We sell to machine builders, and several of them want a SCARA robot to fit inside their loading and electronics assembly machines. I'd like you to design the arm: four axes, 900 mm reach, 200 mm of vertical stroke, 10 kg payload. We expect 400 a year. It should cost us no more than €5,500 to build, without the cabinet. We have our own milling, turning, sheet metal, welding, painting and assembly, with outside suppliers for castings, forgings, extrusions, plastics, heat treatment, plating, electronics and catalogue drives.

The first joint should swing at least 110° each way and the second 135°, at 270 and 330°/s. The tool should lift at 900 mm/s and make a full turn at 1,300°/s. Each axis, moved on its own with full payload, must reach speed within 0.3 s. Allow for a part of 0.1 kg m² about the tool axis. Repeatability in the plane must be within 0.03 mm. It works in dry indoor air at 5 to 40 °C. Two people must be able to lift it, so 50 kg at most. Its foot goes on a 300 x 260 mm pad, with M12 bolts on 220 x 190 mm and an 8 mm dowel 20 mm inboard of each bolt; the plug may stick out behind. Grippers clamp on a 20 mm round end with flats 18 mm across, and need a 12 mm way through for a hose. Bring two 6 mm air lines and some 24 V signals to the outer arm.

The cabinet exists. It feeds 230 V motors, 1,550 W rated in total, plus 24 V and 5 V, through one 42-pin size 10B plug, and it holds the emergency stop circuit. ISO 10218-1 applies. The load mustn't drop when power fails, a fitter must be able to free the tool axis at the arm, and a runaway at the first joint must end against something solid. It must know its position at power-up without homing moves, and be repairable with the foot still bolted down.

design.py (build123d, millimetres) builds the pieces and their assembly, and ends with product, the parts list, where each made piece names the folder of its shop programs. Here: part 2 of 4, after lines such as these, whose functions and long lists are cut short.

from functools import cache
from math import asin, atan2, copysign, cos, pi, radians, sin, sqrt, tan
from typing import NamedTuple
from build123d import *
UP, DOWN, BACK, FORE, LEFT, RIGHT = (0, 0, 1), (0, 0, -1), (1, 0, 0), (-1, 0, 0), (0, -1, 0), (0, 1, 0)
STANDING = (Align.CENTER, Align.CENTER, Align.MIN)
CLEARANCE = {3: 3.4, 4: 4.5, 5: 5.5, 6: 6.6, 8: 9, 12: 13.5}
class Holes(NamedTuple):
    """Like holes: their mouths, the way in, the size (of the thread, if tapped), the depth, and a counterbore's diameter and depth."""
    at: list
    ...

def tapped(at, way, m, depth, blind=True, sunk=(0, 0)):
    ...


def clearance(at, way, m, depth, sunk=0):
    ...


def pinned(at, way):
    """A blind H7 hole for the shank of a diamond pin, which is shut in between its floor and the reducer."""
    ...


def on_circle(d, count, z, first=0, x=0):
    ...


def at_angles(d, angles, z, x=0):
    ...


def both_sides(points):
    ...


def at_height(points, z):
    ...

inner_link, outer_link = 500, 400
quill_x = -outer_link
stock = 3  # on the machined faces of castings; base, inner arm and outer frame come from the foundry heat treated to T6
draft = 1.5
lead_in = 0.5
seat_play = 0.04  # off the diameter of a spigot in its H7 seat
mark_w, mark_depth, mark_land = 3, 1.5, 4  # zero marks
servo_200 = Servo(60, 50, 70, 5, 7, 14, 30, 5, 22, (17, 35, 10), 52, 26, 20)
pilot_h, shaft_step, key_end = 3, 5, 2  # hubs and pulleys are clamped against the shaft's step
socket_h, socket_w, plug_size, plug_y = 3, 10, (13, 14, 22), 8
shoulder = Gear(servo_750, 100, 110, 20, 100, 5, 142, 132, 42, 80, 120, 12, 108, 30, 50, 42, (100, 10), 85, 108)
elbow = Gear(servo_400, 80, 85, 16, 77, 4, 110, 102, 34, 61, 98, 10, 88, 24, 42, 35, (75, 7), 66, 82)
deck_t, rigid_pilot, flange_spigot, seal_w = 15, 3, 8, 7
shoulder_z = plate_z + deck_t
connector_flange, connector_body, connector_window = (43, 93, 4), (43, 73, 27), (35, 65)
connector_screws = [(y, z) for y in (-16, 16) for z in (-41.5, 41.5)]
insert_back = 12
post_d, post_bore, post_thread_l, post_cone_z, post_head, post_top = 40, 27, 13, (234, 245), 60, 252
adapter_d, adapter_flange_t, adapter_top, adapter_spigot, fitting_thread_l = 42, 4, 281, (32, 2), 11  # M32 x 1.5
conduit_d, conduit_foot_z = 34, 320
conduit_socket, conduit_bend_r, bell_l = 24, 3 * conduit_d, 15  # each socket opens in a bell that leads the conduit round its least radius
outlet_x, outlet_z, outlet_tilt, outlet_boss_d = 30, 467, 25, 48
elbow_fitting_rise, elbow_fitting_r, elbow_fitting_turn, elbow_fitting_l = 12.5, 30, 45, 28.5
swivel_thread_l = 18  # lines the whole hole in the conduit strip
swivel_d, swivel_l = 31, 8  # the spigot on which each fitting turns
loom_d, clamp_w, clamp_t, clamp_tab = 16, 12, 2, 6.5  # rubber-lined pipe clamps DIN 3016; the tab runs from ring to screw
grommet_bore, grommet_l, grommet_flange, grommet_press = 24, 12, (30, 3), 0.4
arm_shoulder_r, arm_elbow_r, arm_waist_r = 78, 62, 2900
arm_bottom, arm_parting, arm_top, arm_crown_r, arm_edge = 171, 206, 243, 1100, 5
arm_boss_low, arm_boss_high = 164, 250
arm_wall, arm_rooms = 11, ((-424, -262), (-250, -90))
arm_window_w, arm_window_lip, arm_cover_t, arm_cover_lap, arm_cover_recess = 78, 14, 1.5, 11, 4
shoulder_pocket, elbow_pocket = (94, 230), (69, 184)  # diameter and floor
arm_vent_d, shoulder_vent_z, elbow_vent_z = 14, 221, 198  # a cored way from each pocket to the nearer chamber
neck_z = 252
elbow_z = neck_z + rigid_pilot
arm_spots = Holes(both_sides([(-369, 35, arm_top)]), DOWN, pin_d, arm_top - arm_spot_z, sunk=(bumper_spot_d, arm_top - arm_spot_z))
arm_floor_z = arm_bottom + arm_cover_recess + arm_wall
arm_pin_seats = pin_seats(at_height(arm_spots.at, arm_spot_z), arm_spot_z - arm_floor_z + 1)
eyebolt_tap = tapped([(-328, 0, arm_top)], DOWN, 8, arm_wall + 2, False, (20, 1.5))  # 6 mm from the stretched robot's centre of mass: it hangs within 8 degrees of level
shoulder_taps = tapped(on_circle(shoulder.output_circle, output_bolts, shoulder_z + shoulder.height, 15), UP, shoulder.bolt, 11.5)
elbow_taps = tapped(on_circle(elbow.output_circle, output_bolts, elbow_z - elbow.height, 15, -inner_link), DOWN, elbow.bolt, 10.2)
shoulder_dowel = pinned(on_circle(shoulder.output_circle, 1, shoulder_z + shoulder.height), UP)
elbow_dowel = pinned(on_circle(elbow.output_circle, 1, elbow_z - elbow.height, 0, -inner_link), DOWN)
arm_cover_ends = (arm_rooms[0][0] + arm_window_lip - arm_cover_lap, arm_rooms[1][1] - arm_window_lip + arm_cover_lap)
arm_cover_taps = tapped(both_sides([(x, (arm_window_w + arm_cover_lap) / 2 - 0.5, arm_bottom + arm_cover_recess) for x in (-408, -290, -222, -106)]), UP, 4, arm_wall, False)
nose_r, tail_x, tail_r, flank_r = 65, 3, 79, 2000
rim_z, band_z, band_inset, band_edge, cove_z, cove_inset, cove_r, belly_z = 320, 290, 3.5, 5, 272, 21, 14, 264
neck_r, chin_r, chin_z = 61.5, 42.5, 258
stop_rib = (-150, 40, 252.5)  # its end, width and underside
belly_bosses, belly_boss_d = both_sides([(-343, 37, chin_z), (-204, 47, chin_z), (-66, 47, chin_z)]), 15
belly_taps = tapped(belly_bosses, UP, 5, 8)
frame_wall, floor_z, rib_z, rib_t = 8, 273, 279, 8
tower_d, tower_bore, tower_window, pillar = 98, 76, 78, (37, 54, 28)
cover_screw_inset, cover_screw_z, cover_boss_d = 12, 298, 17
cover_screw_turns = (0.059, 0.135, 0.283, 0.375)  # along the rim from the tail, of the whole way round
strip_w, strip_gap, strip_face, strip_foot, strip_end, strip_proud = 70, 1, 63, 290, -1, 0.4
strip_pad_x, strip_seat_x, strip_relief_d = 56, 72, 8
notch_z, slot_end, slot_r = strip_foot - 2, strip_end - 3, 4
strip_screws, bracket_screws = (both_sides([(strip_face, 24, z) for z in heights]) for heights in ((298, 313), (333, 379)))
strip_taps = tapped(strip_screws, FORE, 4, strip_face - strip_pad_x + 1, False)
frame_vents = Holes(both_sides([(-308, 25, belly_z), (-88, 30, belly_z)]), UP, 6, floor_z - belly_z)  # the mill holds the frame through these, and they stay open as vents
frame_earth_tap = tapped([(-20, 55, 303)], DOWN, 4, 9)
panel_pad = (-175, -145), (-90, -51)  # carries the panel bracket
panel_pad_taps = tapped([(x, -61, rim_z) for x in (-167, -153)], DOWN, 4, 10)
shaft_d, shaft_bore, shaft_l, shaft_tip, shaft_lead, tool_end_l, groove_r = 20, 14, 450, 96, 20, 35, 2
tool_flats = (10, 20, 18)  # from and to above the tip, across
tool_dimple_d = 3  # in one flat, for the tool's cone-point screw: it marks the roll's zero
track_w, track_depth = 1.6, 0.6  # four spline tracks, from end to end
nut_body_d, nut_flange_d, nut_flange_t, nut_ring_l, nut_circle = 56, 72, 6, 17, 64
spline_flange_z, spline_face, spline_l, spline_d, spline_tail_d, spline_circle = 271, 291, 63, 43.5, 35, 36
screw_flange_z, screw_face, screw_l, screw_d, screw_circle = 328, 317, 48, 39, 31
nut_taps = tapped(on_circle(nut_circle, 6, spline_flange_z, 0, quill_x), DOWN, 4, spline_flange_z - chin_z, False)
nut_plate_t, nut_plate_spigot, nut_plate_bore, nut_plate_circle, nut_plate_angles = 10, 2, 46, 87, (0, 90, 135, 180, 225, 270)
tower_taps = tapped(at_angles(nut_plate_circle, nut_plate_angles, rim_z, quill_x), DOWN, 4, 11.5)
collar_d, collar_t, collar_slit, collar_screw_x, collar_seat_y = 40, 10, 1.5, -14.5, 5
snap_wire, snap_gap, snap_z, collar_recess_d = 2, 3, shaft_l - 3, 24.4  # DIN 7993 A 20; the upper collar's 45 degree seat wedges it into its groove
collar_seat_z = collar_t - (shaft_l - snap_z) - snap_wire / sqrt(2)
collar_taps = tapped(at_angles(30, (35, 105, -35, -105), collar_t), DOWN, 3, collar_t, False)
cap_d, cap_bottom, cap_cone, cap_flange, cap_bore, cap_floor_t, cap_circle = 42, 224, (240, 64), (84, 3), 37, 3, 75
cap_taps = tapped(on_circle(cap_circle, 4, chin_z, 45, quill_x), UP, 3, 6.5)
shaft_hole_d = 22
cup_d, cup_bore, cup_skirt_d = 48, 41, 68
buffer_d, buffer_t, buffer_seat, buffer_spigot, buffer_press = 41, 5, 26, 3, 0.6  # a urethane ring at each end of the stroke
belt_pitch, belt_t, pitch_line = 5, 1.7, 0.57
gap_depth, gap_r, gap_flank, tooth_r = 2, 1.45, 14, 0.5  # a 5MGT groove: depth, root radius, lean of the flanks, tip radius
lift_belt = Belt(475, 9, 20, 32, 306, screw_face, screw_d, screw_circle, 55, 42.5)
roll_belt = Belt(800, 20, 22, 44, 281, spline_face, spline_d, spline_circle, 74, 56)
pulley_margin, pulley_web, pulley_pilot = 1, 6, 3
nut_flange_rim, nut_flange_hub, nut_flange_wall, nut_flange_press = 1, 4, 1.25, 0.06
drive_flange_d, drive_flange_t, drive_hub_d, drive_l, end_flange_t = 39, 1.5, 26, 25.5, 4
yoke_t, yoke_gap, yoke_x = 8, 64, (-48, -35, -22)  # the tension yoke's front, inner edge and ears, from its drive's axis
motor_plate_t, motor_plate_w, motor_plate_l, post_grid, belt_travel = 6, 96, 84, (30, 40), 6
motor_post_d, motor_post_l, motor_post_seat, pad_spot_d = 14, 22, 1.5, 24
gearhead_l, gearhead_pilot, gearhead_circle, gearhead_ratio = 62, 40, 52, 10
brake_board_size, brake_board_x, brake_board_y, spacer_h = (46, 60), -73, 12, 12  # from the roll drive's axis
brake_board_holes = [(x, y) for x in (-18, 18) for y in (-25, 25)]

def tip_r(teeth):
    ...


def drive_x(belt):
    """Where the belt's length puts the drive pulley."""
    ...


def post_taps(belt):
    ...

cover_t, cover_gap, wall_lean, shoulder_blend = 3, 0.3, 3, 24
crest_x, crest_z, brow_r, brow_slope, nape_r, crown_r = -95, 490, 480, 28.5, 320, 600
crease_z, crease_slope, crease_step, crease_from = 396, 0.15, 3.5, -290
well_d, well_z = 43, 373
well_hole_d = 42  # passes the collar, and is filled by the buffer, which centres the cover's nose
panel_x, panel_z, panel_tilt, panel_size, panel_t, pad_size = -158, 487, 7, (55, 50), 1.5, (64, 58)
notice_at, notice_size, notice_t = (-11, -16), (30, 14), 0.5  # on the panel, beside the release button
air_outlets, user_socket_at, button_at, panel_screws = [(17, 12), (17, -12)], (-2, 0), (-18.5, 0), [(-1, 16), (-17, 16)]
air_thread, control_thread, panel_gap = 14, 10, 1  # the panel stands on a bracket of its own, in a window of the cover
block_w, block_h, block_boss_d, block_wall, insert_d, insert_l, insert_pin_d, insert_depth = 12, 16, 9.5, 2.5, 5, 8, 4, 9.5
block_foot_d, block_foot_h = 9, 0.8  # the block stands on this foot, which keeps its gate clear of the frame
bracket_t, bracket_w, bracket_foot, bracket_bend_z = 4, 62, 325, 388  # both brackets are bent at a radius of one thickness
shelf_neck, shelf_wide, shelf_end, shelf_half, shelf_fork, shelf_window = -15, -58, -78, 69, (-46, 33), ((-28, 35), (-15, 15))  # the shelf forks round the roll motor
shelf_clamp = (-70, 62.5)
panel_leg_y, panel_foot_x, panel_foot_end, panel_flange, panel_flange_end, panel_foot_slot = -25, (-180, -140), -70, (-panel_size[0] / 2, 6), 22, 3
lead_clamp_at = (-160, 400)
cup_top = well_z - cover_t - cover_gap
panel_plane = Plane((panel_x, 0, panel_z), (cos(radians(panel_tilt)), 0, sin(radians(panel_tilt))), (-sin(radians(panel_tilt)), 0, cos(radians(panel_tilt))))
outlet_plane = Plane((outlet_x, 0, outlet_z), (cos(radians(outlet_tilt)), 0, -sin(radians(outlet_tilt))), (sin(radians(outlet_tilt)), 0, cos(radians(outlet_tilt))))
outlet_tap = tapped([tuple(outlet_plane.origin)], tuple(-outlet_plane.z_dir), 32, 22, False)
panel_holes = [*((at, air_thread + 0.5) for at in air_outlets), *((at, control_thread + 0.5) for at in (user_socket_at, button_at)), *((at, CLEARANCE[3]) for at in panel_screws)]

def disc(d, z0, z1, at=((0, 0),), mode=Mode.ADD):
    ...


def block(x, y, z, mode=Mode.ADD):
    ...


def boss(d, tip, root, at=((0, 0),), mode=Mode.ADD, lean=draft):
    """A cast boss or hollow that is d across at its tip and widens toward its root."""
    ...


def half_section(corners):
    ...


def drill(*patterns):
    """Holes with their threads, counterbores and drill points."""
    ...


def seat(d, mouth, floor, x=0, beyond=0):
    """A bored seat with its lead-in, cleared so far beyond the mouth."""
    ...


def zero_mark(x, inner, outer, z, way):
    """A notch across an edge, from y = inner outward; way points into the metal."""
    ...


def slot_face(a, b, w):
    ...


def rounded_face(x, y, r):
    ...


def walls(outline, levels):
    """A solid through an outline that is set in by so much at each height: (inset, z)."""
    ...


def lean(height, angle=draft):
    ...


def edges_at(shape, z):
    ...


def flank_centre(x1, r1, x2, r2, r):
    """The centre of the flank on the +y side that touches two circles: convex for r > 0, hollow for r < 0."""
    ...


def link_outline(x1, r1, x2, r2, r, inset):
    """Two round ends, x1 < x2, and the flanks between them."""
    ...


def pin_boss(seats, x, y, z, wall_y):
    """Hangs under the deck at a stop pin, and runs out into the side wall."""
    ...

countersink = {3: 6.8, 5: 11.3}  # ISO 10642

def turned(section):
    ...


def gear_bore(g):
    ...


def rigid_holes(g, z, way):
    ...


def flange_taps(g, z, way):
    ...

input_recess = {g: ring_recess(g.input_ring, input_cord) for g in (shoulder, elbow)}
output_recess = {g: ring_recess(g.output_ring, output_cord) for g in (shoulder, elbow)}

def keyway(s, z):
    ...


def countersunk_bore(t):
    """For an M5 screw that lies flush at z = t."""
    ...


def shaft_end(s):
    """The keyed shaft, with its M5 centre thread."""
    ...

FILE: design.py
def make_servo_plug():
    """Angled plug; its cable leaves toward +z."""
    deep, wide, long = plug_size
    with BuildPart() as p:
        block((0, deep), (-wide / 2, wide / 2), (-9, long - 9))
        chamfer(p.faces().sort_by(Axis.X)[-1].edges(), 1.5)
        block((0, socket_h + 4), (-socket_w / 2, socket_w / 2), (-socket_w / 2, socket_w / 2), Mode.SUBTRACT)
    return p.part


gearhead_output_threads = tapped(on_circle(gearhead_circle, 4, 0, 45), DOWN, 5, 10)
gearhead_input_threads = tapped(on_circle(servo_200.bolt_circle, 4, -gearhead_l, 45), UP, 5, 11)


def make_gearhead_case():
    s = servo_200
    with BuildPart() as p:
        revolve(half_section([(0, pilot_h), (gearhead_pilot / 2 - 0.01, pilot_h, lead_in), (gearhead_pilot / 2 - 0.01, 0), (s.side / 2, 0, lead_in), (s.side / 2 - 0.2, 18 - gearhead_l), (0, 18 - gearhead_l)]), Axis.Z)
        extrude(Pos(0, 0, -gearhead_l) * rounded_face((-s.side / 2, s.side / 2), (-s.side / 2, s.side / 2), 5), 18, UP)
        disc(s.pilot_d, -gearhead_l, pilot_h + 1 - gearhead_l, mode=Mode.SUBTRACT)
        disc(26.04, -gearhead_l, -27, mode=Mode.SUBTRACT)
        disc(40.04, -27.02, -14.98, mode=Mode.SUBTRACT)
        disc(17.02, -15, pilot_h, mode=Mode.SUBTRACT)
        drill(gearhead_output_threads, gearhead_input_threads)
    return p.part


def make_gearhead_output():
    with BuildPart() as p:
        shaft_end(servo_200)
        disc(17, -15, shaft_step)
        disc(40, -27, -15)
        disc(7, -27, -17, mode=Mode.SUBTRACT)
    return p.part


def make_gearhead_input():
    s = servo_200
    with BuildPart() as p:
        disc(26, shaft_step - gearhead_l, -27.5)
        disc(6, -27.5, -18)
        disc(s.shaft_d, -gearhead_l, s.shaft_l - gearhead_l, mode=Mode.SUBTRACT)
        keyway(s, (-gearhead_l, s.shaft_l - gearhead_l))
    return p.part


# ================================================================ inner arm
def arm_outline(inset):
    return link_outline(-inner_link, arm_elbow_r, 0, arm_shoulder_r, -arm_waist_r, inset)


def ramp(r, top, foot, x):
    """The flat boss at a joint, and the slope that runs from it into the beam."""
    return Solid.revolve(Pos(x, 0) * half_section([(0, top), (r, top), (r + 1.4 * abs(foot - top), foot), (0, foot)]), 360, Axis((x, 0, 0), UP))


@cache
def arm_outside():
    high, low = arm_boss_high + stock, arm_boss_low - stock
    with BuildPart() as crown:
        with Locations((-inner_link / 2, 0, arm_top - arm_crown_r)):
            Cylinder(arm_crown_r, 2 * inner_link, rotation=(0, 90, 0))
        block((-inner_link - 150, 150), (-150, 150), (arm_bottom, high), Mode.INTERSECT)
        add(ramp(arm_elbow_r, high, arm_top - 12, -inner_link))
        fillet([e for e in crown.edges(Select.LAST) if e.center().Z < arm_top + 1], 10)
        fillet(edges_at(crown.part, high), 8)
        add(ramp(arm_shoulder_r - 1, low, arm_bottom + 5, 0))
    with BuildPart() as p:
        add(walls(arm_outline, [(lean(arm_parting - low + 1), low - 1), (0, arm_parting), (lean(high + 1 - arm_parting), high + 1)]))
        add(crown.part, mode=Mode.INTERSECT)
        flanks = [f for f in p.faces() if abs(f.normal_at().Z) < 0.1 and f.center().Z > arm_parting]
        fillet([e for f in flanks for e in f.edges() if e.bounding_box().min.Z > arm_top - 6], arm_edge)
    return p.part


arm_joints = ((shoulder, 0, arm_boss_low, shoulder_z + shoulder.height, shoulder_pocket), (elbow, -inner_link, arm_boss_high, elbow_z - elbow.height, elbow_pocket))


@cache
def joint_room(g, x, mouth, floor, pocket):
    """The cast hollow for a reducer."""
    out = copysign(stock, mouth - floor)
    with BuildPart() as p:
        boss(g.output_d - 2 * stock - 2, floor + out, mouth + out, [(x, 0)])
        boss(pocket[0] - 2, pocket[1], floor + 2 * out, [(x, 0)])
        fillet(edges_at(p.part, pocket[1]) + edges_at(p.part, floor + out).sort_by(SortBy.LENGTH)[-1:], 4)
    return p.part


def arm_window(ends, inset=0):
    lip, half = arm_window_lip + inset, arm_window_w / 2 - inset
    return rounded_face((ends[0] + lip, ends[1] - lip), (-half, half), 14 - inset)


@cache
def arm_room(ends):
    """One chamber of the box beam, with its window in the underside."""
    with BuildPart() as p:
        extrude(Pos(0, 0, arm_floor_z) * arm_outline(arm_wall), arm_top - arm_bottom - 2 * arm_wall - 6, UP)
        block(ends, (-100, 100), (arm_bottom, arm_top), Mode.INTERSECT)
        fillet(p.edges(), 3)
        extrude(Pos(0, 0, arm_parting) * arm_window(ends), arm_parting - arm_bottom, DOWN)
        add([pin_boss(arm_pin_seats, x, y, z, arm_shoulder_r) for x, y, z in arm_pin_seats.at], mode=Mode.SUBTRACT)
    return p.part


arm_vents = ((-inner_link, arm_rooms[0], elbow_vent_z), (0, arm_rooms[1], shoulder_vent_z))


@cache
def arm_vent(x, ends, z):
    """Lets the air out from behind a grease cap, as the cap is pressed in and as the joint warms."""
    with BuildPart() as p:
        with BuildSketch(Plane.YZ.offset(x)):
            with Locations((0, z)):
                Circle(arm_vent_d / 2)
        extrude(amount=sum(ends) / 2 - x)
    return p.part


def arm_cover_outline(play=0):
    half = arm_window_w / 2 + arm_cover_lap + play
    return rounded_face((arm_cover_ends[0] - play, arm_cover_ends[1] + play), (-half, half), 12 + play)


def make_inner_arm():
    with BuildPart() as p:
        add(arm_outside())
        add([arm_room(ends) for ends in arm_rooms] + [joint_room(*joint) for joint in arm_joints], mode=Mode.SUBTRACT)
        add([arm_vent(*vent) for vent in arm_vents], mode=Mode.SUBTRACT)
        block((-inner_link - 100, 100), (-100, 100), (arm_boss_high, arm_boss_high + 10), Mode.SUBTRACT)
        block((-inner_link - 100, 100), (-100, 100), (arm_boss_low - 10, arm_boss_low), Mode.SUBTRACT)
        for g, x, mouth, floor, _ in arm_joints:
            seat(g.output_d, mouth, floor, x)
            recess = floor + copysign(output_recess[g][1], floor - mouth)
            disc(output_recess[g][0], floor, recess, [(x, 0)], Mode.SUBTRACT)
            seat(g.grease_cap[0], recess, recess + copysign(g.grease_cap[1], floor - mouth), x)
        extrude(Pos(0, 0, arm_bottom + arm_cover_recess) * arm_cover_outline(0.5), 15, DOWN, mode=Mode.SUBTRACT)
        drill(shoulder_taps, elbow_taps, shoulder_dowel, elbow_dowel, arm_spots, arm_pin_seats, eyebolt_tap, arm_cover_taps)
        zero_mark(0, shoulder.output_d / 2 + mark_land, arm_shoulder_r + 2, arm_boss_low, 1)
        zero_mark(-inner_link, -elbow.output_d / 2 - mark_land, -arm_elbow_r - 2, arm_boss_high, -1)
    return p.part


def make_arm_cover():
    with BuildPart() as p:
        extrude(arm_cover_outline(), arm_cover_t, UP)
        drill(clearance(at_height(arm_cover_taps.at, 0), UP, 4, arm_cover_t))
    return p.part


# ================================================================ outer frame
def frame_outline(inset):
    return link_outline(quill_x, nose_r, tail_x, tail_r, flank_r, inset)


def rim_station(turn):
    """A point of the rim and the way out there, so far round from the tail."""
    flank = flank_centre(quill_x, nose_r, tail_x, tail_r, flank_r)
    a, b = (atan2(-flank.Y, x - flank.X) for x in (tail_x, quill_x))
    arcs = [(Vector(tail_x, 0), tail_r, 0, a), (flank, flank_r, a, b), (Vector(quill_x, 0), nose_r, b, pi)]
    turn %= 1
    run, side = 2 * min(turn, 1 - turn) * sum(r * (end - start) for _, r, start, end in arcs), 1 if turn <= 0.5 else -1
    for centre, r, start, end in arcs:
        if run <= r * (end - start) + 1e-9:
            break
        run -= r * (end - start)
    out = Vector(cos(start + run / r), side * sin(start + run / r))
    return Vector(centre.X, side * centre.Y, rim_z) + out * r, out


cover_stations = [Plane(point - out * cover_screw_inset, out, UP) for turn in cover_screw_turns for point, out in (rim_station(turn), rim_station(-turn))]
cover_screw_holes = Holes([(s.origin.X, s.origin.Y, belly_z) for s in cover_stations], UP, CLEARANCE[4], rim_z - belly_z, sunk=(10, cover_screw_z - belly_z))
frame_rigid_holes, frame_flange_taps = rigid_holes(elbow, elbow_z + deck_t, DOWN), flange_taps(elbow, elbow_z + deck_t, DOWN)
frame_dowel = pinned(on_circle(elbow.rigid_circle, 1, elbow_z), UP)


@cache
def frame_outside():
    with BuildPart() as p:
        add(walls(frame_outline, [(cove_inset + lean(cove_z - belly_z, 2), belly_z), (cove_inset, cove_z), (band_inset, band_z), (-band_inset * stock / (rim_z - band_z), rim_z + stock)]))
        for z, r in ((belly_z, 1), (cove_z, cove_r), (band_z, band_edge)):
            fillet(edges_at(p.part, z), r)
        boss(2 * neck_r, neck_z - stock, band_z)
        boss(2 * chin_r - 1.5, chin_z - stock, floor_z, [(quill_x, 0)])
        boss(belly_boss_d, chin_z - 1.5, floor_z, belly_bosses, lean=3)
        fillet([e for e in edges_at(p.part, belly_z) if e.geom_type == GeomType.CIRCLE and e.radius < belly_boss_d], 2)
        add(walls(lambda inset: rounded_face((stop_rib[0] + inset, 0), (inset - stop_rib[1] / 2, stop_rib[1] / 2 - inset), 8 - inset), [(0, stop_rib[2]), (-0.6, floor_z)]))
    return p.part


def upstand(face, top):
    """A drafted pad that stands in the frame's hollow."""
    return Solid.extrude_taper(Pos(0, 0, floor_z - 1) * face, (0, 0, top - floor_z + 1), draft + 0.5)


@cache
def frame_room():
    top = rim_z + stock
    with BuildPart() as p:
        add(walls(frame_outline, [(cove_inset + frame_wall + 3, floor_z), (band_inset + frame_wall, band_z + 4), (frame_wall, top + 1)]))
        fillet(edges_at(p.part, floor_z), 3)
        pads = [upstand(rounded_face((quill_x - 80, quill_x + 20), (-80, 80), 5), top + 2), upstand(rounded_face((strip_pad_x - 1, 100), (-44, 44), 5), top + 2),
                upstand(rounded_face(*panel_pad, 8), top + 2)]
        for station in cover_stations:
            pads.append(upstand(Pos(0, 0, -rim_z) * station.location * slot_face((0, 0), (15, 0), cover_boss_d + 3), top + 2))
        for holes in (post_taps(lift_belt), post_taps(roll_belt), frame_earth_tap):
            pads += [upstand(slot_face((x, y), (x, copysign(80, y)), motor_post_d + 6), z + 2) for x, y, z in holes.at]
        for belt in (lift_belt, roll_belt):
            x = drive_x(belt) - post_grid[0]
            pads.append(upstand(rounded_face((x - rib_t / 2, x + rib_t / 2), (-post_grid[1], post_grid[1]), 2), rib_z))
        for pad in pads:
            add(pad, mode=Mode.SUBTRACT)
        boss(tower_d - 6, rib_z - 2, floor_z - 1, [(quill_x, 0)], Mode.SUBTRACT)
        boss(tower_bore - 2 * stock - 2, spline_flange_z + stock, top + 1, [(quill_x, 0)])
        boss(nut_body_d - 2 * stock - 1, chin_z - stock, rib_z, [(quill_x, 0)])
        boss(gear_bore(elbow) - 2 * stock - 1, neck_z - stock, floor_z)
        add(walls(lambda inset: rounded_face((quill_x + 8, quill_x + 70), (inset - tower_window / 2, tower_window / 2 - inset), 3), [(0.5, rib_z - 2), (-0.8, top + 1)]))
        add(upstand(rounded_face((quill_x + pillar[0] - stock, quill_x + pillar[1]), (-pillar[2] / 2, pillar[2] / 2), 5), top + 2), mode=Mode.SUBTRACT)
    return p.part


def make_outer_frame():
    deck, (ring_d, ring_depth), half = elbow_z + deck_t, input_recess[elbow], strip_w / 2 + strip_gap
    with BuildPart() as p:
        add(frame_outside())
        add(frame_room(), mode=Mode.SUBTRACT)
        block((quill_x - 100, 100), (-100, 100), (rim_z, rim_z + 10), Mode.SUBTRACT)
        block((quill_x - 100, 100), (-100, 100), (neck_z - 10, neck_z), Mode.SUBTRACT)
        block((quill_x - 100, stop_rib[0] - 10), (-100, 100), (neck_z, chin_z), Mode.SUBTRACT)
        disc(belly_boss_d + 3, neck_z, chin_z, belly_bosses, Mode.SUBTRACT)
        # Elbow
        disc(elbow.flange_d + 3, deck, rim_z, mode=Mode.SUBTRACT)
        seat(gear_bore(elbow), deck, neck_z)
        seat(elbow.rigid_d, neck_z, elbow_z)
        disc(ring_d, elbow_z, elbow_z + ring_depth, mode=Mode.SUBTRACT)
        # Nut tower
        seat(tower_bore, rim_z, spline_flange_z, quill_x)
        seat(nut_body_d, spline_flange_z, chin_z, quill_x)
        # Notch for the conduit strip
        block((strip_face, 100), (-half, half), (notch_z, rim_z), Mode.SUBTRACT)
        disc(strip_relief_d, notch_z, rim_z, both_sides([(strip_face, half - strip_relief_d / 2, 0)]), Mode.SUBTRACT)
        for holes in (post_taps(lift_belt), post_taps(roll_belt), frame_earth_tap):
            disc(pad_spot_d, holes.at[0][2], rim_z, holes.at, Mode.SUBTRACT)
        drill(frame_vents, frame_dowel, frame_rigid_holes, frame_flange_taps, nut_taps, tower_taps, cap_taps, belly_taps, cover_screw_holes, strip_taps, frame_earth_tap, panel_pad_taps,
              post_taps(lift_belt), post_taps(roll_belt))
        zero_mark(0, 2 - neck_r, -neck_r - 3, neck_z, 1)
    return p.part


# ================================================================ cover
def roof(p):
    """The point of the roof over p: a slope, a brow and a nape, slightly crowned."""
    run = p.X - crest_x
    r = nape_r if run > 0 else brow_r
    arc = run if run > 0 else min(-run, r * sin(radians(brow_slope)))
    return Vector(p.X, p.Y, crest_z - r + sqrt(r * r - arc * arc) - (abs(run) - arc) * tan(radians(brow_slope)) - p.Y ** 2 / (2 * crown_r))


cover_bands = {"skirt": 1, "crease": 4, "wall": 1, "shoulder": 6, "roof": 10}  # sections in each band of the loft


def cover_point(turn, band, f):
    """The cover's skin, so far round the rim and the part f up one of its bands."""
    foot, out = rim_station(turn)
    up = Vector(UP) - out * tan(radians(wall_lean))
    fade = max(0, (foot.X - crease_from) / (tail_x + tail_r - crease_from))
    step, middle = out * (crease_step * sin(fade * pi / 2) ** 2), crease_z + crease_slope * foot.X - rim_z
    low, high = middle - 2 - 4 * fade, middle + 2 + 4 * fade
    if band == "skirt":
        return foot + up * (low * f)
    if band == "crease":
        return foot + up * (low + (high - low) * f) - step * (f * f * (3 - 2 * f))
    corner = foot
    for _ in range(5):
        corner = foot - step + up * (roof(corner).Z - rim_z)
    start, end = corner - up * shoulder_blend, roof(corner - out * shoulder_blend)
    if band == "wall":
        return (foot + up * high - step) * (1 - f) + start * f
    if band == "shoulder":
        corner += up * (end.Z + (roof(end + out).Z - end.Z) * shoulder_blend - corner.Z)
        weights = (1 - f) ** 2, 1.5 * f * (1 - f), f * f
        return (start * weights[0] + corner * weights[1] + end * weights[2]) / sum(weights)
    return roof(end + (Vector(panel_x, 0) - end) * (0.96 * f))


@cache
def cover_skin(wall):
    """Lofted through rings from the rim up to a small flat under the panel, so far inside the skin."""
    count = 80

    def ring(band, f):
        points = [cover_point(k / count, band, f) for k in range(count)]
        if wall:
            points = [p - (points[(k + 1) % count] - points[k - 1]).cross(cover_point(k / count, band, f + 0.001) - p).normalized() * wall for k, p in enumerate(points)]
        if f == 0:
            points = [Vector(p.X, p.Y, rim_z) for p in points]
        if (band, f) == ("roof", 1):
            a, b = points[0], points[count // 2]
            points = [Vector(p.X, p.Y, a.Z + (p.X - a.X) * (b.Z - a.Z) / (b.X - a.X)) for p in points]
        return Wire([Edge.make_spline(points, periodic=True, parameters=list(range(count + 1)))])

    rings = [ring("skirt", 0)]
    faces = [Face(rings[0])]
    for band, sections in cover_bands.items():
        rings = rings[-1:] + [ring(band, (k + 1) / sections) for k in range(sections)]
        faces += Shell.make_loft(rings).faces()
    return Solid(Shell(faces + [Face(rings[-1])]))


@cache
def cover_body(wall):
    """The skin with the panel's pad and the shaft's well."""
    with BuildPart() as pad:
        with BuildSketch(panel_plane.offset(-wall - 9)):
            RectangleRounded(pad_size[0] + 18 - 0.8 * wall, pad_size[1] + 18 - 0.8 * wall, 15 - 0.4 * wall)
        extrude(amount=9, taper=45)
        fillet(pad.faces().sort_by(Axis(panel_plane.origin, panel_plane.z_dir))[-1].edges(), 5 - wall)
    with BuildPart() as well:
        boss(well_d + 2 * wall, well_z - wall, well_z + 50, [(quill_x, 0)], lean=4)
        fillet(edges_at(well.part, well_z - wall), 2 + wall)
    with BuildPart() as p:
        add([cover_skin(wall), pad.part])
        add(well.part, mode=Mode.SUBTRACT)
        fillet([e for e in p.edges(Select.LAST) if e.geom_type == GeomType.BSPLINE and e.length < 4 * well_d], 4 - wall)
    return p.part


def cover_slot_outline():
    return rounded_face((slot_end, 150), (-strip_w / 2 - strip_gap, strip_w / 2 + strip_gap), slot_r)


def cover_window_outline(inset=0):
    half_l, half_w = (size / 2 + panel_gap - inset for size in panel_size)
    return rounded_face((panel_x - half_l, panel_x + half_l), (-half_w, half_w), 3 - inset)


def make_cover():
    with BuildPart() as p:
        add(cover_body(0))
        add(cover_body(cover_t), mode=Mode.SUBTRACT)
        split(bisect_by=Plane.XY.offset(rim_z + cover_gap))
        extrude(Pos(0, 0, rim_z - 1) * cover_slot_outline(), crest_z - rim_z, UP, mode=Mode.SUBTRACT)
        disc(well_hole_d, well_z - 2 * cover_t, well_z + cover_t, [(quill_x, 0)], Mode.SUBTRACT)
        extrude(Pos(0, 0, panel_z - 3 * cover_t) * cover_window_outline(), 6 * cover_t, UP, mode=Mode.SUBTRACT)
    return p.part


def make_cover_block():
    """Glued to the cover's wall, which lies toward +x; it is moulded round an insert for a screw from below."""
    wall = cover_screw_inset - cover_t - 0.05
    with BuildPart() as p:
        add(walls(lambda inset: rounded_face((wall - block_wall - 0.6 + inset / 3, wall + 1), (inset / 3 - block_w / 2, block_w / 2 - inset / 3), 0.6), [(0, 0), (lean(block_h, wall_lean), block_h)]))
        boss(2 * (tail_r - cover_t - lean(block_h, wall_lean)), block_h, 0, [(wall + cover_t - tail_r, 0)], Mode.INTERSECT, wall_lean)
        boss(block_boss_d, insert_l + 3.5, 0, lean=1)
        add(walls(lambda inset: rounded_face((0, wall - 1.5), (inset - block_wall / 2, block_wall / 2 - inset), 0.3), [(0, 0), (0.2, insert_l + 3)]))
        split(bisect_by=Plane.XY.offset(block_foot_h))
        boss(block_foot_d, 0, block_foot_h, lean=3)
        disc(insert_d, 0, insert_l, mode=Mode.SUBTRACT)
        disc(insert_pin_d, 0, insert_depth, mode=Mode.SUBTRACT)
    return p.part


def make_user_panel():
    with BuildPart() as p:
        with BuildSketch():
            RectangleRounded(*panel_size, 1.5)
            for at, d in panel_holes:
                with Locations(at):
                    Circle(d / 2, mode=Mode.SUBTRACT)
        extrude(amount=panel_t)
    return p.part


def make_release_notice():
    """Warns that the button beside it frees the load to fall."""
    with BuildPart() as p:
        with BuildSketch():
            RectangleRounded(*notice_size, 1)
        extrude(amount=notice_t)
    return p.part


strip_inside = [(strip_face - 2, strip_foot), (strip_face - 2, 392), (58, 420), (44, 442), (strip_end, 463)]
strip_holes = Holes([(tail_x + tail_r, y, z) for _, y, z in strip_screws + bracket_screws], FORE, CLEARANCE[4], tail_x + tail_r - strip_face + 5, sunk=(8, tail_x + tail_r - strip_seat_x))
strip_face_top = bracket_bend_z + 2 * bracket_t  # clears the bend of the harness bracket


def skin_at(y, band, f):
    """The skin of the cover's tail, so far from the middle."""
    turn = y / 1000
    for _ in range(6 * bool(y)):
        turn *= y / cover_point(turn, band, f).Y
    p = cover_point(turn, band, f)
    return Vector(p.X, y, p.Z)


def strip_side(y):
    """The strip's section at y: outside, the skin of frame and cover; inside, drafted from the middle."""
    def skin(band, f):
        return skin_at(y, band, f) + Vector(proud, 0, proud)

    grow = lean(strip_w / 2 - y)
    proud = strip_proud + grow * 0.75
    rim, crease, shoulder_line = skin("skirt", 0), [skin("crease", k / 4) for k in range(5)], [skin("shoulder", k / 6) for k in range(7)]
    end = shoulder_line[-1]
    top = [end] + [roof(Vector(end.X + (strip_end - grow - end.X) * k / 3 - proud, y)) + Vector(proud, 0, proud) for k in (1, 2, 3)]
    inside = [top[-1], *(Vector(x - grow, y, z - grow) for x, z in strip_inside[::-1]), Vector(rim.X - band_inset, y, strip_foot - grow), rim, crease[0]]
    return Wire([*Wire.make_polygon(inside, close=False).edges(), Edge.make_spline(crease), Edge.make_line(crease[-1], shoulder_line[0]), Edge.make_spline(shoulder_line), Edge.make_spline(top)])


@cache
def cast_strip():
    """The tail of cover and frame, parted on its middle plane."""
    with BuildPart(outlet_plane) as outlet_boss:
        disc(outlet_boss_d, -9, stock)
        split(bisect_by=Plane.ZX)
        split(bisect_by=Plane(outlet_plane.offset(stock).origin, z_dir=outlet_plane.z_dir + Vector(0, lean(1, 2), 0)), keep=Keep.BOTTOM)
    with BuildPart() as p:
        add(Solid.make_loft([strip_side(strip_w / 2 * k / 3) for k in range(4)]))
        add(outlet_boss.part)
        mirror(about=Plane.XZ)
    return p.part


def make_conduit_strip():
    with BuildPart() as p:
        add(cast_strip())
        block((strip_face - 10, strip_face), (-strip_w, strip_w), (strip_foot - 5, strip_face_top), Mode.SUBTRACT)
        with BuildSketch(outlet_plane):
            Circle(outlet_boss_d / 2 + 1)
        extrude(amount=5, mode=Mode.SUBTRACT)
        drill(strip_holes, outlet_tap)
    return p.part


shelf_root, shelf_z = strip_face - 2 * bracket_t, bracket_bend_z + 2 * bracket_t
bracket_taps = tapped(bracket_screws, FORE, 4, bracket_t, False)
shelf_taps = tapped(both_sides([(*shelf_clamp, shelf_z)]), DOWN, 4, bracket_t, False)


def shelf_face():
    half = [(shelf_root, bracket_w / 2), (shelf_neck, bracket_w / 2), (shelf_wide, shelf_half), (shelf_end, shelf_half), (shelf_end, shelf_fork[1]), shelf_fork]
    with BuildSketch() as s:
        Polygon(*half, *[(x, -y) for x, y in half[::-1]], align=None)
        fillet([v for v in s.vertices() if v.X < shelf_root], bracket_t)
        add(rounded_face(*shelf_window, 8), mode=Mode.SUBTRACT)
    return s.face()


def make_harness_bracket():
    """Its shelf carries the two clamps that anchor the harness in the outer arm."""
    half = bracket_w / 2
    with BuildPart() as p:
        extrude(Plane.YZ.offset(strip_face - bracket_t) * rounded_face((-half, half), (bracket_foot, bracket_bend_z + 10), 4), bracket_t, BACK)
        block((0, 100), (-half, half), (bracket_bend_z, 500), Mode.SUBTRACT)
        revolve(p.faces().sort_by(Axis.Z)[-1], Axis((shelf_root, 0, bracket_bend_z), LEFT), 90)
        extrude(Pos(0, 0, shelf_z) * shelf_face(), bracket_t, DOWN)
        drill(bracket_taps, shelf_taps)
    return p.part


panel_leg_inside, panel_foot_bend = panel_leg_y + bracket_t, (panel_leg_y - bracket_t, rim_z + 2 * bracket_t)
panel_flange_bend = (panel_leg_inside + bracket_t, -2 * bracket_t)
panel_leg_top = [panel_plane.from_local_coords((x, 0, panel_flange_bend[1])) for x in panel_flange]
panel_taps = tapped([tuple(panel_plane.from_local_coords(at)) for at in panel_screws], tuple(-panel_plane.z_dir), 3, bracket_t, False)
lead_clamp_tap = tapped([(lead_clamp_at[0], panel_leg_inside, lead_clamp_at[1])], LEFT, 4, bracket_t, False)


def panel_leg_face():
    """Seen from the left: y is the height."""
    return Face(Wire.make_polygon([(x, panel_foot_bend[1]) for x in panel_foot_x] + [(p.X, p.Z) for p in panel_leg_top[::-1]]))


def panel_foot_face():
    """The slots let the panel be centred in its window."""
    with BuildSketch() as s:
        add(rounded_face(panel_foot_x, (panel_foot_end, 0), bracket_t))
        split(bisect_by=Plane.ZX.offset(panel_foot_bend[0]), keep=Keep.BOTTOM)
        with Locations(*[p[:2] for p in panel_pad_taps.at]):
            SlotCenterToCenter(panel_foot_slot, CLEARANCE[4], rotation=90, mode=Mode.SUBTRACT)
    return s.face()


def panel_flange_face():
    with BuildSketch() as s:
        add(rounded_face(panel_flange, (panel_leg_y, panel_flange_end), 2))
        split(bisect_by=Plane.ZX.offset(panel_flange_bend[0]))
        with Locations(user_socket_at, button_at):
            Circle(control_thread / 2 + 0.25, mode=Mode.SUBTRACT)
    return s.face()


def make_panel_bracket():
    """Stands on the frame and carries the user panel, so that no line hangs on the cover."""
    with BuildPart() as p:
        extrude(Plane.XZ.offset(-panel_leg_y) * panel_leg_face(), bracket_t, RIGHT)
        low, *_, high = p.faces().sort_by(Axis.Z)
        revolve(low, Axis((0, *panel_foot_bend), FORE), 90)
        revolve(high, Axis(panel_plane.from_local_coords((0, *panel_flange_bend)), -panel_plane.x_dir), 90)
        extrude(Pos(0, 0, rim_z) * panel_foot_face(), bracket_t, UP)
        extrude(panel_plane * panel_flange_face(), bracket_t, -panel_plane.z_dir)
        drill(panel_taps, lead_clamp_tap)
    return p.part


# ================================================================ shaft, nuts and belt drives
def make_shaft():
    r, turns = shaft_d / 2 - 0.01, int((shaft_l - tool_end_l) / shaft_lead) + 1
    with BuildPart() as groove:
        with BuildLine():
            path = Helix(shaft_lead, shaft_lead, r + 0.4)
        with BuildSketch(Plane.XZ):
            with Locations((r + 0.4, 0)):
                Circle(groove_r)
        sweep(path=path, is_frenet=True)
    with BuildPart() as p:
        revolve(half_section([(shaft_bore / 2, 0, lead_in), (r, 0, lead_in), (r, shaft_l, lead_in), (shaft_bore / 2, shaft_l, lead_in)]), Axis.Z)
        with Locations(*[Pos(0, 0, tool_end_l + 7 + k * shaft_lead) * Rot(0, 0, 20) for k in range(turns)]):
            add(groove.part, mode=Mode.SUBTRACT)
        for way in (-1, 1):
            block((way * tool_flats[2] / 2, way * shaft_d), (-r, r), tool_flats[:2], Mode.SUBTRACT)
        with Locations(Plane((tool_flats[2] / 2, 0, sum(tool_flats[:2]) / 2), z_dir=FORE).location):
            Cone(tool_dimple_d / 2, 0, tool_dimple_d / 2, align=STANDING, mode=Mode.SUBTRACT)
        with Locations((0, 0, snap_z)):
            Torus(shaft_d / 2, snap_wire / 2, mode=Mode.SUBTRACT)
        with PolarLocations(r, 4, 45):
            Box(2 * track_depth, track_w, shaft_l, align=STANDING, mode=Mode.SUBTRACT)
    return p.part


def make_snap_ring():
    with BuildPart() as p:
        Torus(shaft_d / 2, snap_wire / 2)
        block((0, shaft_d), (-snap_gap / 2, snap_gap / 2), (-snap_wire, snap_wire), Mode.SUBTRACT)
    return p.part


def nut_race(d, z, play):
    return [(d / 2 + play, z - 3), (d / 2 + 3 + play, z), (d / 2 + play, z + 3)]


def make_nut_bearing(d):
    """The flanged outer ring of a nut's own bearing: z = 0 is the flange's face toward the pulley."""
    body = nut_body_d / 2 - seat_play / 2
    with BuildPart() as p:
        revolve(half_section([(d / 2 + 0.02, 0), (nut_flange_d / 2 - seat_play / 2, 0, lead_in), (nut_flange_d / 2 - seat_play / 2, nut_flange_t, 0.3), (body, nut_flange_t), (body, nut_ring_l, lead_in),
                              (d / 2 + 0.02, nut_ring_l), *nut_race(d, nut_ring_l / 2, 0.02)[::-1]]), Axis.Z)
        drill(clearance(on_circle(nut_circle, 6, 0), UP, 4, nut_flange_t))
    return p.part


def nut_threads(belt):
    return tapped(on_circle(belt.nut_circle, 6, 0, 30), UP, 5, 8)


def rotary_nut(belt, ring_z, length, tail_d):
    """z = 0 is the pulley's face."""
    r = belt.nut_d / 2 - 0.01
    with BuildPart() as p:
        revolve(half_section([(shaft_d / 2, 0, lead_in), (r, 0, lead_in), *nut_race(2 * r, ring_z + nut_ring_l / 2, 0), (r, ring_z + nut_ring_l), (tail_d / 2, ring_z + nut_ring_l), (tail_d / 2, length, 1), (shaft_d / 2, length, lead_in)]), Axis.Z)
        drill(nut_threads(belt))
    return p.part


def make_screw_nut():
    return rotary_nut(lift_belt, screw_flange_z - screw_face, screw_l, screw_d - 1)


def make_spline_nut():
    with BuildPart() as p:
        add(rotary_nut(roll_belt, spline_face - spline_flange_z - nut_flange_t, spline_l, spline_tail_d))
        with PolarLocations(shaft_d / 2, 4, 45):
            with Locations((0, 0, spline_l / 2)):
                Box(2 * track_depth - seat_play, track_w - seat_play, spline_l - 20)
    return p.part


nut_plate_seat = screw_flange_z - rim_z
nut_plate_section = [(nut_plate_bore / 2, -nut_plate_spigot, lead_in), ((tower_bore - seat_play) / 2, -nut_plate_spigot, lead_in), ((tower_bore - seat_play) / 2, 0), (tower_d / 2, 0, lead_in),
                     (tower_d / 2, nut_plate_t, lead_in), (nut_flange_d / 2, nut_plate_t, lead_in), (nut_flange_d / 2, nut_plate_seat), (nut_plate_bore / 2, nut_plate_seat, lead_in)]
nut_plate_holes = (tapped(on_circle(nut_circle, 6, nut_plate_seat), DOWN, 4, nut_plate_seat + nut_plate_spigot, False),
                   clearance(at_angles(nut_plate_circle, nut_plate_angles, nut_plate_t), DOWN, 4, nut_plate_t))


def make_nut_plate():
    with BuildPart() as p:
        revolve(half_section(nut_plate_section), Axis.Z)
        drill(*nut_plate_holes)
    return p.part


cup_foot, cup_seat = screw_flange_z + nut_flange_t + 4.5, screw_flange_z + nut_ring_l
cup_section = [(nut_body_d / 2, cup_foot, lead_in), (cup_skirt_d / 2, cup_foot, lead_in), (cup_skirt_d / 2, cup_seat + 3, 1.5), (cup_d / 2, cup_seat + 3), (cup_d / 2, cup_top, 1), (buffer_seat / 2, cup_top, lead_in),
               (buffer_seat / 2, screw_face + screw_l + 1), (cup_bore / 2, screw_face + screw_l + 1), (cup_bore / 2, cup_seat), (nut_body_d / 2, cup_seat)]
cup_set_screw = tapped([(cup_skirt_d / 2, 0, cup_foot + 3.5)], FORE, 4, (cup_skirt_d - nut_body_d) / 2 + 0.2, False)

def make_stop_cup():
    """Stands on the screw nut's bearing, and carries the buffer on which the upper collar lands."""
    with BuildPart() as p:
        revolve(half_section(cup_section), Axis.Z)
        drill(cup_set_screw)
    return p.part


buffer_section = [(shaft_hole_d / 2, -buffer_spigot), ((buffer_seat + buffer_press) / 2, -buffer_spigot, lead_in), ((buffer_seat + buffer_press) / 2, 0), (buffer_d / 2, 0),
                  (buffer_d / 2, buffer_t, 0.8), (shaft_hole_d / 2, buffer_t)]


def make_buffer():
    return turned(buffer_section)


def pulley_w(belt):
    return belt.width + 2 * pulley_margin


@cache
def pulley_outline(teeth):
    """Each groove has a round root, flanks that open outward, and rounded tips."""
    r, flank = tip_r(teeth), radians(gap_flank)
    root, along, out = Vector(r - gap_depth + gap_r, 0), Vector(cos(flank), sin(flank)), Vector(-sin(flank), cos(flank))
    foot = root + out * (gap_r + tooth_r)
    centre = foot + along * (sqrt((r - tooth_r) ** 2 - foot.dot(out) ** 2) - foot.dot(along))
    a, b, c = root + out * gap_r, centre - out * tooth_r, centre.normalized() * r
    tip = centre + ((b + c) / 2 - centre).normalized() * tooth_r
    a2, b2, c2, tip2 = (Vector(p.X, -p.Y) for p in (a, b, c, tip))
    arc, line, pitch = Edge.make_three_point_arc, Edge.make_line, 360 / teeth
    tooth = [arc(c2, tip2, b2), line(b2, a2), arc(a2, (r - gap_depth, 0), a), line(a, b), arc(b, tip, c), arc(c, Vector(r, 0).rotate(Axis.Z, pitch / 2), c2.rotate(Axis.Z, pitch))]
    return Face(Wire([edge.rotate(Axis.Z, k * pitch) for k in range(teeth) for edge in tooth]))


def nut_pulley_span(belt):
    """z = 0 bears on the nut, which lies toward -z."""
    low = belt.nut_face - belt.z - pulley_w(belt) if belt is lift_belt else belt.z - belt.nut_face
    return low, low + pulley_w(belt)


def nut_pulley_section(belt, r):
    """r is the rim's radius; a flange is pressed into each recess."""
    pilot, recess, (low, high) = belt.nut_d / 2, belt.flange_seat / 2, nut_pulley_span(belt)
    if belt is lift_belt:
        skirt = [(pilot, -pulley_pilot, lead_in), (pilot + 2.5, -pulley_pilot), (pilot + 2.5, low)]
    else:
        skirt = [(pilot, low + nut_flange_hub + 1, lead_in), (recess, low + nut_flange_hub + 1), (recess, low, 0.3)]
    return [(shaft_hole_d / 2, 0), (pilot, 0), *skirt, (r, low), (r, high), (recess, high, 0.3), (recess, pulley_web), (shaft_hole_d / 2, pulley_web)]


def nut_pulley_holes(belt):
    return clearance(at_height(nut_threads(belt).at, pulley_web), DOWN, 5, pulley_web)


def nut_pulley(belt):
    with BuildPart() as p:
        extrude(pulley_outline(belt.nut_teeth), pulley_w(belt) + 1, both=True)
        revolve(half_section(nut_pulley_section(belt, belt.flange_d / 2)), Axis.Z, mode=Mode.INTERSECT)
        drill(nut_pulley_holes(belt))
    return p.part


def make_screw_nut_pulley():
    return nut_pulley(lift_belt)


def make_spline_nut_pulley():
    return nut_pulley(roll_belt)


def nut_flange_section(belt):
    """z = 0 bears on the pulley's face; the rim is flared away from the belt."""
    hub, bore, r = (belt.flange_seat + nut_flange_press) / 2, belt.flange_seat / 2 - nut_flange_wall, belt.flange_d / 2
    return [(bore, -nut_flange_hub), (hub, -nut_flange_hub, 0.3), (hub, 0), (tip_r(belt.nut_teeth) + 0.5, 0), (r, 0.3), (r, nut_flange_rim), (bore, nut_flange_rim)]


def make_screw_pulley_flange():
    return turned(nut_flange_section(lift_belt))


def make_spline_pulley_flange():
    return turned(nut_flange_section(roll_belt))


def make_drive_pulley(belt):
    """z = 0 lies just beyond the shaft's end, and the hub points to +z."""
    w, bore = pulley_w(belt), servo_200.shaft_d / 2
    with BuildPart() as p:
        extrude(pulley_outline(belt.drive_teeth), w, UP)
        disc(drive_flange_d, w, w + drive_flange_t)
        disc(drive_hub_d, w + drive_flange_t, drive_l)
        seat(2 * bore, drive_l, 0)
        keyway(servo_200, (0, drive_l))
    return p.part


end_flange_section = [(tip_r(roll_belt.drive_teeth) + 0.5, 0), (drive_flange_d / 2, 0.5), (drive_flange_d / 2, end_flange_t, lead_in), *countersunk_bore(end_flange_t)]


def make_pulley_flange():
    return turned(end_flange_section)


def make_belt(belt):
    """From the nut's axis toward +x; teeth are drawn on the free spans."""
    span, big, small = drive_x(belt) - quill_x, tip_r(belt.nut_teeth) + 0.01, tip_r(belt.drive_teeth) + 0.01
    slant = asin((big - small) / span)
    out, along = Vector(sin(slant), cos(slant)), Vector(cos(slant), -sin(slant))
    with BuildPart() as p:
        with BuildSketch():
            for grow, mode in ((belt_t, Mode.ADD), (0, Mode.SUBTRACT)):
                a, b = out * (big + grow), Vector(span, 0) + out * (small + grow)
                a2, b2 = Vector(a.X, -a.Y), Vector(b.X, -b.Y)
                add(Face(Wire([Edge.make_line(a2, b2), Edge.make_three_point_arc(b2, (span + small + grow, 0), b), Edge.make_line(b, a), Edge.make_three_point_arc(a, (-big - grow, 0), a2)])), mode=mode)
            teeth = [out * (big - 0.2) + along * run for run in range(20, int(span) - 12, belt_pitch)]
            with Locations(*[(t.X, side * t.Y) for t in teeth for side in (1, -1)]):
                Circle(1.5)
        extrude(amount=belt.width)
    return p.part


motor_post_section = [(CLEARANCE[5] / 2, 0), (motor_post_d / 2, 0, lead_in), (motor_post_d / 2, motor_post_l, lead_in), (CLEARANCE[5] / 2, motor_post_l)]


def make_motor_post():
    return turned(motor_post_section)


def motor_plate_face(front):
    """The slots let the drive slide back to tension its belt."""
    with BuildSketch() as s:
        add(rounded_face((front, motor_plate_l / 2), (-motor_plate_w / 2, motor_plate_w / 2), 6))
        with Locations(*[(x * post_grid[0] + 1, y * post_grid[1]) for x in (-1, 1) for y in (-1, 1)]):
            SlotCenterToCenter(belt_travel, CLEARANCE[5], mode=Mode.SUBTRACT)
    return s.face()


lift_plate_front, roll_plate_front = -motor_plate_l / 2, brake_board_x - brake_board_size[0] / 2 - 2
lift_plate_holes = (tapped(on_circle(servo_200.bolt_circle, 4, motor_plate_t, 45), DOWN, 5, motor_plate_t, False),)
roll_plate_holes = (tapped([(brake_board_x + x, brake_board_y + y, motor_plate_t) for x, y in brake_board_holes], DOWN, 3, motor_plate_t, False),)
gearhead_holes = clearance(on_circle(gearhead_circle, 4, 0, 45), UP, 5, motor_plate_t)  # countersunk, to clear the belt


def motor_plate(front, pilot_d, holes):
    with BuildPart() as p:
        extrude(motor_plate_face(front), motor_plate_t, UP)
        seat(pilot_d, motor_plate_t, 0)
        drill(*holes)
    return p.part


def make_lift_motor_plate():
    return motor_plate(lift_plate_front, servo_200.pilot_d, lift_plate_holes)


def make_roll_motor_plate():
    with BuildPart() as p:
        add(motor_plate(roll_plate_front, gearhead_pilot, roll_plate_holes))
        with Locations(*[Plane(at, z_dir=DOWN).location for at in gearhead_holes.at]):
            CounterSinkHole(gearhead_holes.d / 2, countersink[5] / 2, motor_plate_t, 90)
    return p.part


jack_tap = tapped([(yoke_x[0], 0, yoke_t / 2)], BACK, 4, yoke_x[1] - yoke_x[0], False)
yoke_holes = clearance(both_sides([(-post_grid[0], post_grid[1], yoke_t)]), DOWN, 5, yoke_t)


def yoke_face():
    front, inner, ears = yoke_x
    with BuildSketch() as s:
        add(rounded_face((front, ears), (-motor_plate_w / 2, motor_plate_w / 2), 6))
        add(rounded_face((inner, 0), (-yoke_gap / 2, yoke_gap / 2), 2), mode=Mode.SUBTRACT)
    return s.face()


def make_tension_yoke():
    """Hooks on a drive's two front post screws; its jack screw pushes the drive back until the belt is tight."""
    with BuildPart() as p:
        extrude(yoke_face(), yoke_t, UP)
        drill(yoke_holes, jack_tap)
    return p.part


collar_section = [(shaft_d / 2, 0, lead_in), (collar_d / 2, 0, 0.8), (collar_d / 2, collar_t, 0.8), (collar_recess_d / 2, collar_t),
                  (collar_recess_d / 2, collar_seat_z + (collar_recess_d - shaft_d) / 2), (shaft_d / 2, collar_seat_z)]
collar_clamp = (Holes([(collar_screw_x, collar_d / 2, collar_t / 2)], LEFT, CLEARANCE[4], collar_d / 2, sunk=(7.5, collar_d / 2 - collar_seat_y)),
                tapped([(collar_screw_x, 0, collar_t / 2)], LEFT, 4, collar_d / 2, False))


def make_stop_collar():
    with BuildPart() as p:
        revolve(half_section(collar_section), Axis.Z)
        block((-collar_d, 0), (-collar_slit / 2, collar_slit / 2), (0, collar_t), Mode.SUBTRACT)
        extrude(Plane.XZ.offset(-collar_seat_y) * slot_face((collar_screw_x, collar_t / 2), (-collar_d, collar_t / 2), collar_clamp[0].sunk[0]), collar_d, RIGHT, mode=Mode.SUBTRACT)
        drill(collar_taps, collar_clamp[0]._replace(sunk=(0, 0)), collar_clamp[1])
    return p.part


cap_section = [(buffer_seat / 2, cap_bottom, lead_in), (cap_d / 2, cap_bottom, lead_in), (cap_d / 2, cap_cone[0]), (cap_cone[1] / 2, chin_z - cap_flange[1]), (cap_flange[0] / 2, chin_z - cap_flange[1], lead_in),
               (cap_flange[0] / 2, chin_z), (nut_body_d / 2 - 0.1, chin_z), (nut_body_d / 2 - 0.1, chin_z + 1.5, lead_in), (nut_body_d / 2 - 3, chin_z + 1.5), (nut_body_d / 2 - 3, chin_z - cap_flange[1]),
               (cap_bore / 2, cap_cone[0] + 5), (cap_bore / 2, cap_bottom + cap_floor_t), (buffer_seat / 2, cap_bottom + cap_floor_t)]
cap_holes = clearance(on_circle(cap_circle, 4, chin_z - cap_flange[1], 45), UP, 3, cap_flange[1])


def make_nut_cap():
    with BuildPart() as p:
        revolve(half_section(cap_section), Axis.Z)
        drill(cap_holes)
    return p.part


# ================================================================ bought fittings: z = 0 is the face that they bear on
def hexagon(across, z0, z1, mode=Mode.ADD):
    extrude(Pos(0, 0, z0) * Face(Wire.make_polygon(on_circle(across / cos(pi / 6), 6, 0))), z1 - z0, UP, mode=mode)


sleeve_z, elbow_swivel_z = 13, 11  # where the turning part of each fitting begins
sleeve_d, clip_window = 43, (26, 19, 32)  # the window's width, bottom and top
swivel_seam, nut_ribs = 0.8, (-36, -12, 12, 36)


def make_straight_fitting():
    with BuildPart() as p:
        disc(outlet_tap.d, -fitting_thread_l, 0)
        hexagon(38, 0, sleeve_z)
        disc(41, -fitting_thread_l, sleeve_z, mode=Mode.INTERSECT)
        disc(post_bore, -fitting_thread_l, sleeve_z, mode=Mode.SUBTRACT)
        disc(swivel_d + 0.1, sleeve_z - swivel_l - 0.1, sleeve_z, mode=Mode.SUBTRACT)
    return p.part


def conduit_mouth(z):
    """The socket for the conduit, and its bell."""
    r, radius = conduit_d / 2 + 0.3, conduit_bend_r - conduit_d / 2
    throat, lip = (r, z - bell_l), (r + radius - sqrt(radius ** 2 - bell_l ** 2), z)
    with BuildSketch(Plane.XZ) as s:
        with BuildLine():
            Polyline(lip, (0, z), (0, z - conduit_socket), (r, z - conduit_socket), throat)
            RadiusArc(throat, lip, radius)
        make_face()
    return s.sketch


def make_fitting_sleeve():
    top = conduit_foot_z - adapter_top
    with BuildPart() as p:
        revolve(half_section([(post_bore / 2, sleeve_z - swivel_l), (swivel_d / 2, sleeve_z - swivel_l), (swivel_d / 2, sleeve_z), (sleeve_d / 2, sleeve_z, 0.8), (sleeve_d / 2, top, 1), (post_bore / 2, top)]), Axis.Z)
        revolve(conduit_mouth(top), Axis.Z, mode=Mode.SUBTRACT)
        with BuildSketch(Plane.XY.offset(clip_window[1])):  # window of the clip that locks the conduit
            Circle(sleeve_d)
            Circle(sleeve_d / 2 - 1.2, mode=Mode.SUBTRACT)
            Rectangle(sleeve_d, clip_window[0], align=(Align.MAX, Align.CENTER), mode=Mode.INTERSECT)
        extrude(amount=clip_window[2] - clip_window[1], mode=Mode.SUBTRACT)
    return p.part


def make_swivel_base():
    with BuildPart() as p:
        disc(outlet_tap.d, -swivel_thread_l, 0)
        hexagon(41, 0, 6)
        disc(42, 6, elbow_swivel_z)
        disc(post_bore, -swivel_thread_l, elbow_swivel_z, mode=Mode.SUBTRACT)
        fillet(edges_at(p.part, -swivel_thread_l).sort_by(SortBy.LENGTH)[0], 2)
        disc(swivel_d + 0.1, elbow_swivel_z - swivel_l - 0.1, elbow_swivel_z, mode=Mode.SUBTRACT)
    return p.part


elbow_fitting_bend = Axis((elbow_fitting_r, 0, elbow_fitting_rise), RIGHT)
elbow_fitting_nut = Pos(elbow_fitting_bend.position) * Rot(0, elbow_fitting_turn, 0) * Pos(-elbow_fitting_r, 0, 0)


def make_elbow_fitting():
    with BuildPart() as nut:
        revolve(half_section([(post_bore / 2, 0), (16, 0), (16, 2), (22, 2, 1.5), (22, elbow_fitting_l, 2), (post_bore / 2, elbow_fitting_l)]), Axis.Z)
        revolve(conduit_mouth(elbow_fitting_l), Axis.Z, mode=Mode.SUBTRACT)
        disc(2.4, 6, elbow_fitting_l - 3, at_angles(44, [side + angle for side in (0, 180) for angle in nut_ribs], 0))
    collar = elbow_swivel_z + swivel_seam
    with BuildPart() as p:
        disc(swivel_d, elbow_swivel_z - swivel_l, elbow_swivel_z)
        disc(34, elbow_swivel_z, collar)
        disc(post_bore, 0, collar, mode=Mode.SUBTRACT)
        revolve(half_section([(post_bore / 2, collar), (20, collar), (20, collar + 2, 0.5), (15.5, collar + 2), (15.5, elbow_fitting_rise), (post_bore / 2, elbow_fitting_rise)]), Axis.Z)
        with BuildSketch(Plane.XY.offset(elbow_fitting_rise)):
            Circle(16)
            Circle(post_bore / 2, mode=Mode.SUBTRACT)
        revolve(axis=elbow_fitting_bend, revolution_arc=elbow_fitting_turn)
        add(elbow_fitting_nut * nut.part)
    return p.part


def make_grommet():
    """One in the foot of the conduit post and one in its adapter keep the lines off the metal."""
    r, bore, (flange_d, flange_t) = (post_bore + grommet_press) / 2, grommet_bore / 2, grommet_flange
    with BuildPart() as p:
        revolve(half_section([(bore, -flange_t), (flange_d / 2, -flange_t, lead_in), (flange_d / 2, 0), (r, 0), (r, grommet_l, lead_in), (bore, grommet_l, lead_in)]), Axis.Z)
        fillet(edges_at(p.part, -flange_t).sort_by(SortBy.LENGTH)[0], 2)
    return p.part


def clamp_ring(d):
    """From the clamp's screw; the lines run along x."""
    return 0, -d / 2 - clamp_t - clamp_tab, d / 2 + clamp_t


def make_cable_clamp(d):
    with BuildPart() as p:
        extrude(slot_face((0, 0), clamp_ring(d)[:2], clamp_w), clamp_t, UP)
        block((-clamp_w, clamp_w), (-2 * loom_d, clamp_ring(d)[1]), (0, clamp_t), Mode.SUBTRACT)
        with Locations(clamp_ring(d)):
            Cylinder(d / 2 + clamp_t, clamp_w, rotation=(0, 90, 0))
            Cylinder(d / 2, clamp_w, rotation=(0, 90, 0), mode=Mode.SUBTRACT)
        drill(clearance([(0, 0, 0)], UP, 4, clamp_t))
    return p.part


connector_holes = clearance([(y, z, 0) for y, z in connector_screws], UP, 4, connector_flange[2])


def make_connector_housing():
    with BuildPart() as p:
        for wide, long, high in (connector_flange, connector_body):
            extrude(rounded_face((-wide / 2, wide / 2), (-long / 2, long / 2), 4), high, UP)
        with Locations(*[(0, y, 16) for y in (-15, 15)]):
            Cylinder(3, connector_body[0] + 10, rotation=(0, 90, 0))
        with BuildSketch():
            RectangleRounded(*connector_window, 2)
        extrude(amount=connector_body[2], mode=Mode.SUBTRACT)
        drill(connector_holes)
    return p.part


def make_connector_insert():
    with BuildPart() as p:
        with BuildSketch(Plane.XY.offset(1)):
            RectangleRounded(*connector_window, 2)
        extrude(amount=14)
        block((-16, 16), (-27, 27), (-insert_back, 22))
        with Locations((0, 0, 12)):
            with GridLocations(4.6, 7, 6, 7):
                Box(2.4, 2.4, 10, align=STANDING, mode=Mode.SUBTRACT)
    return p.part
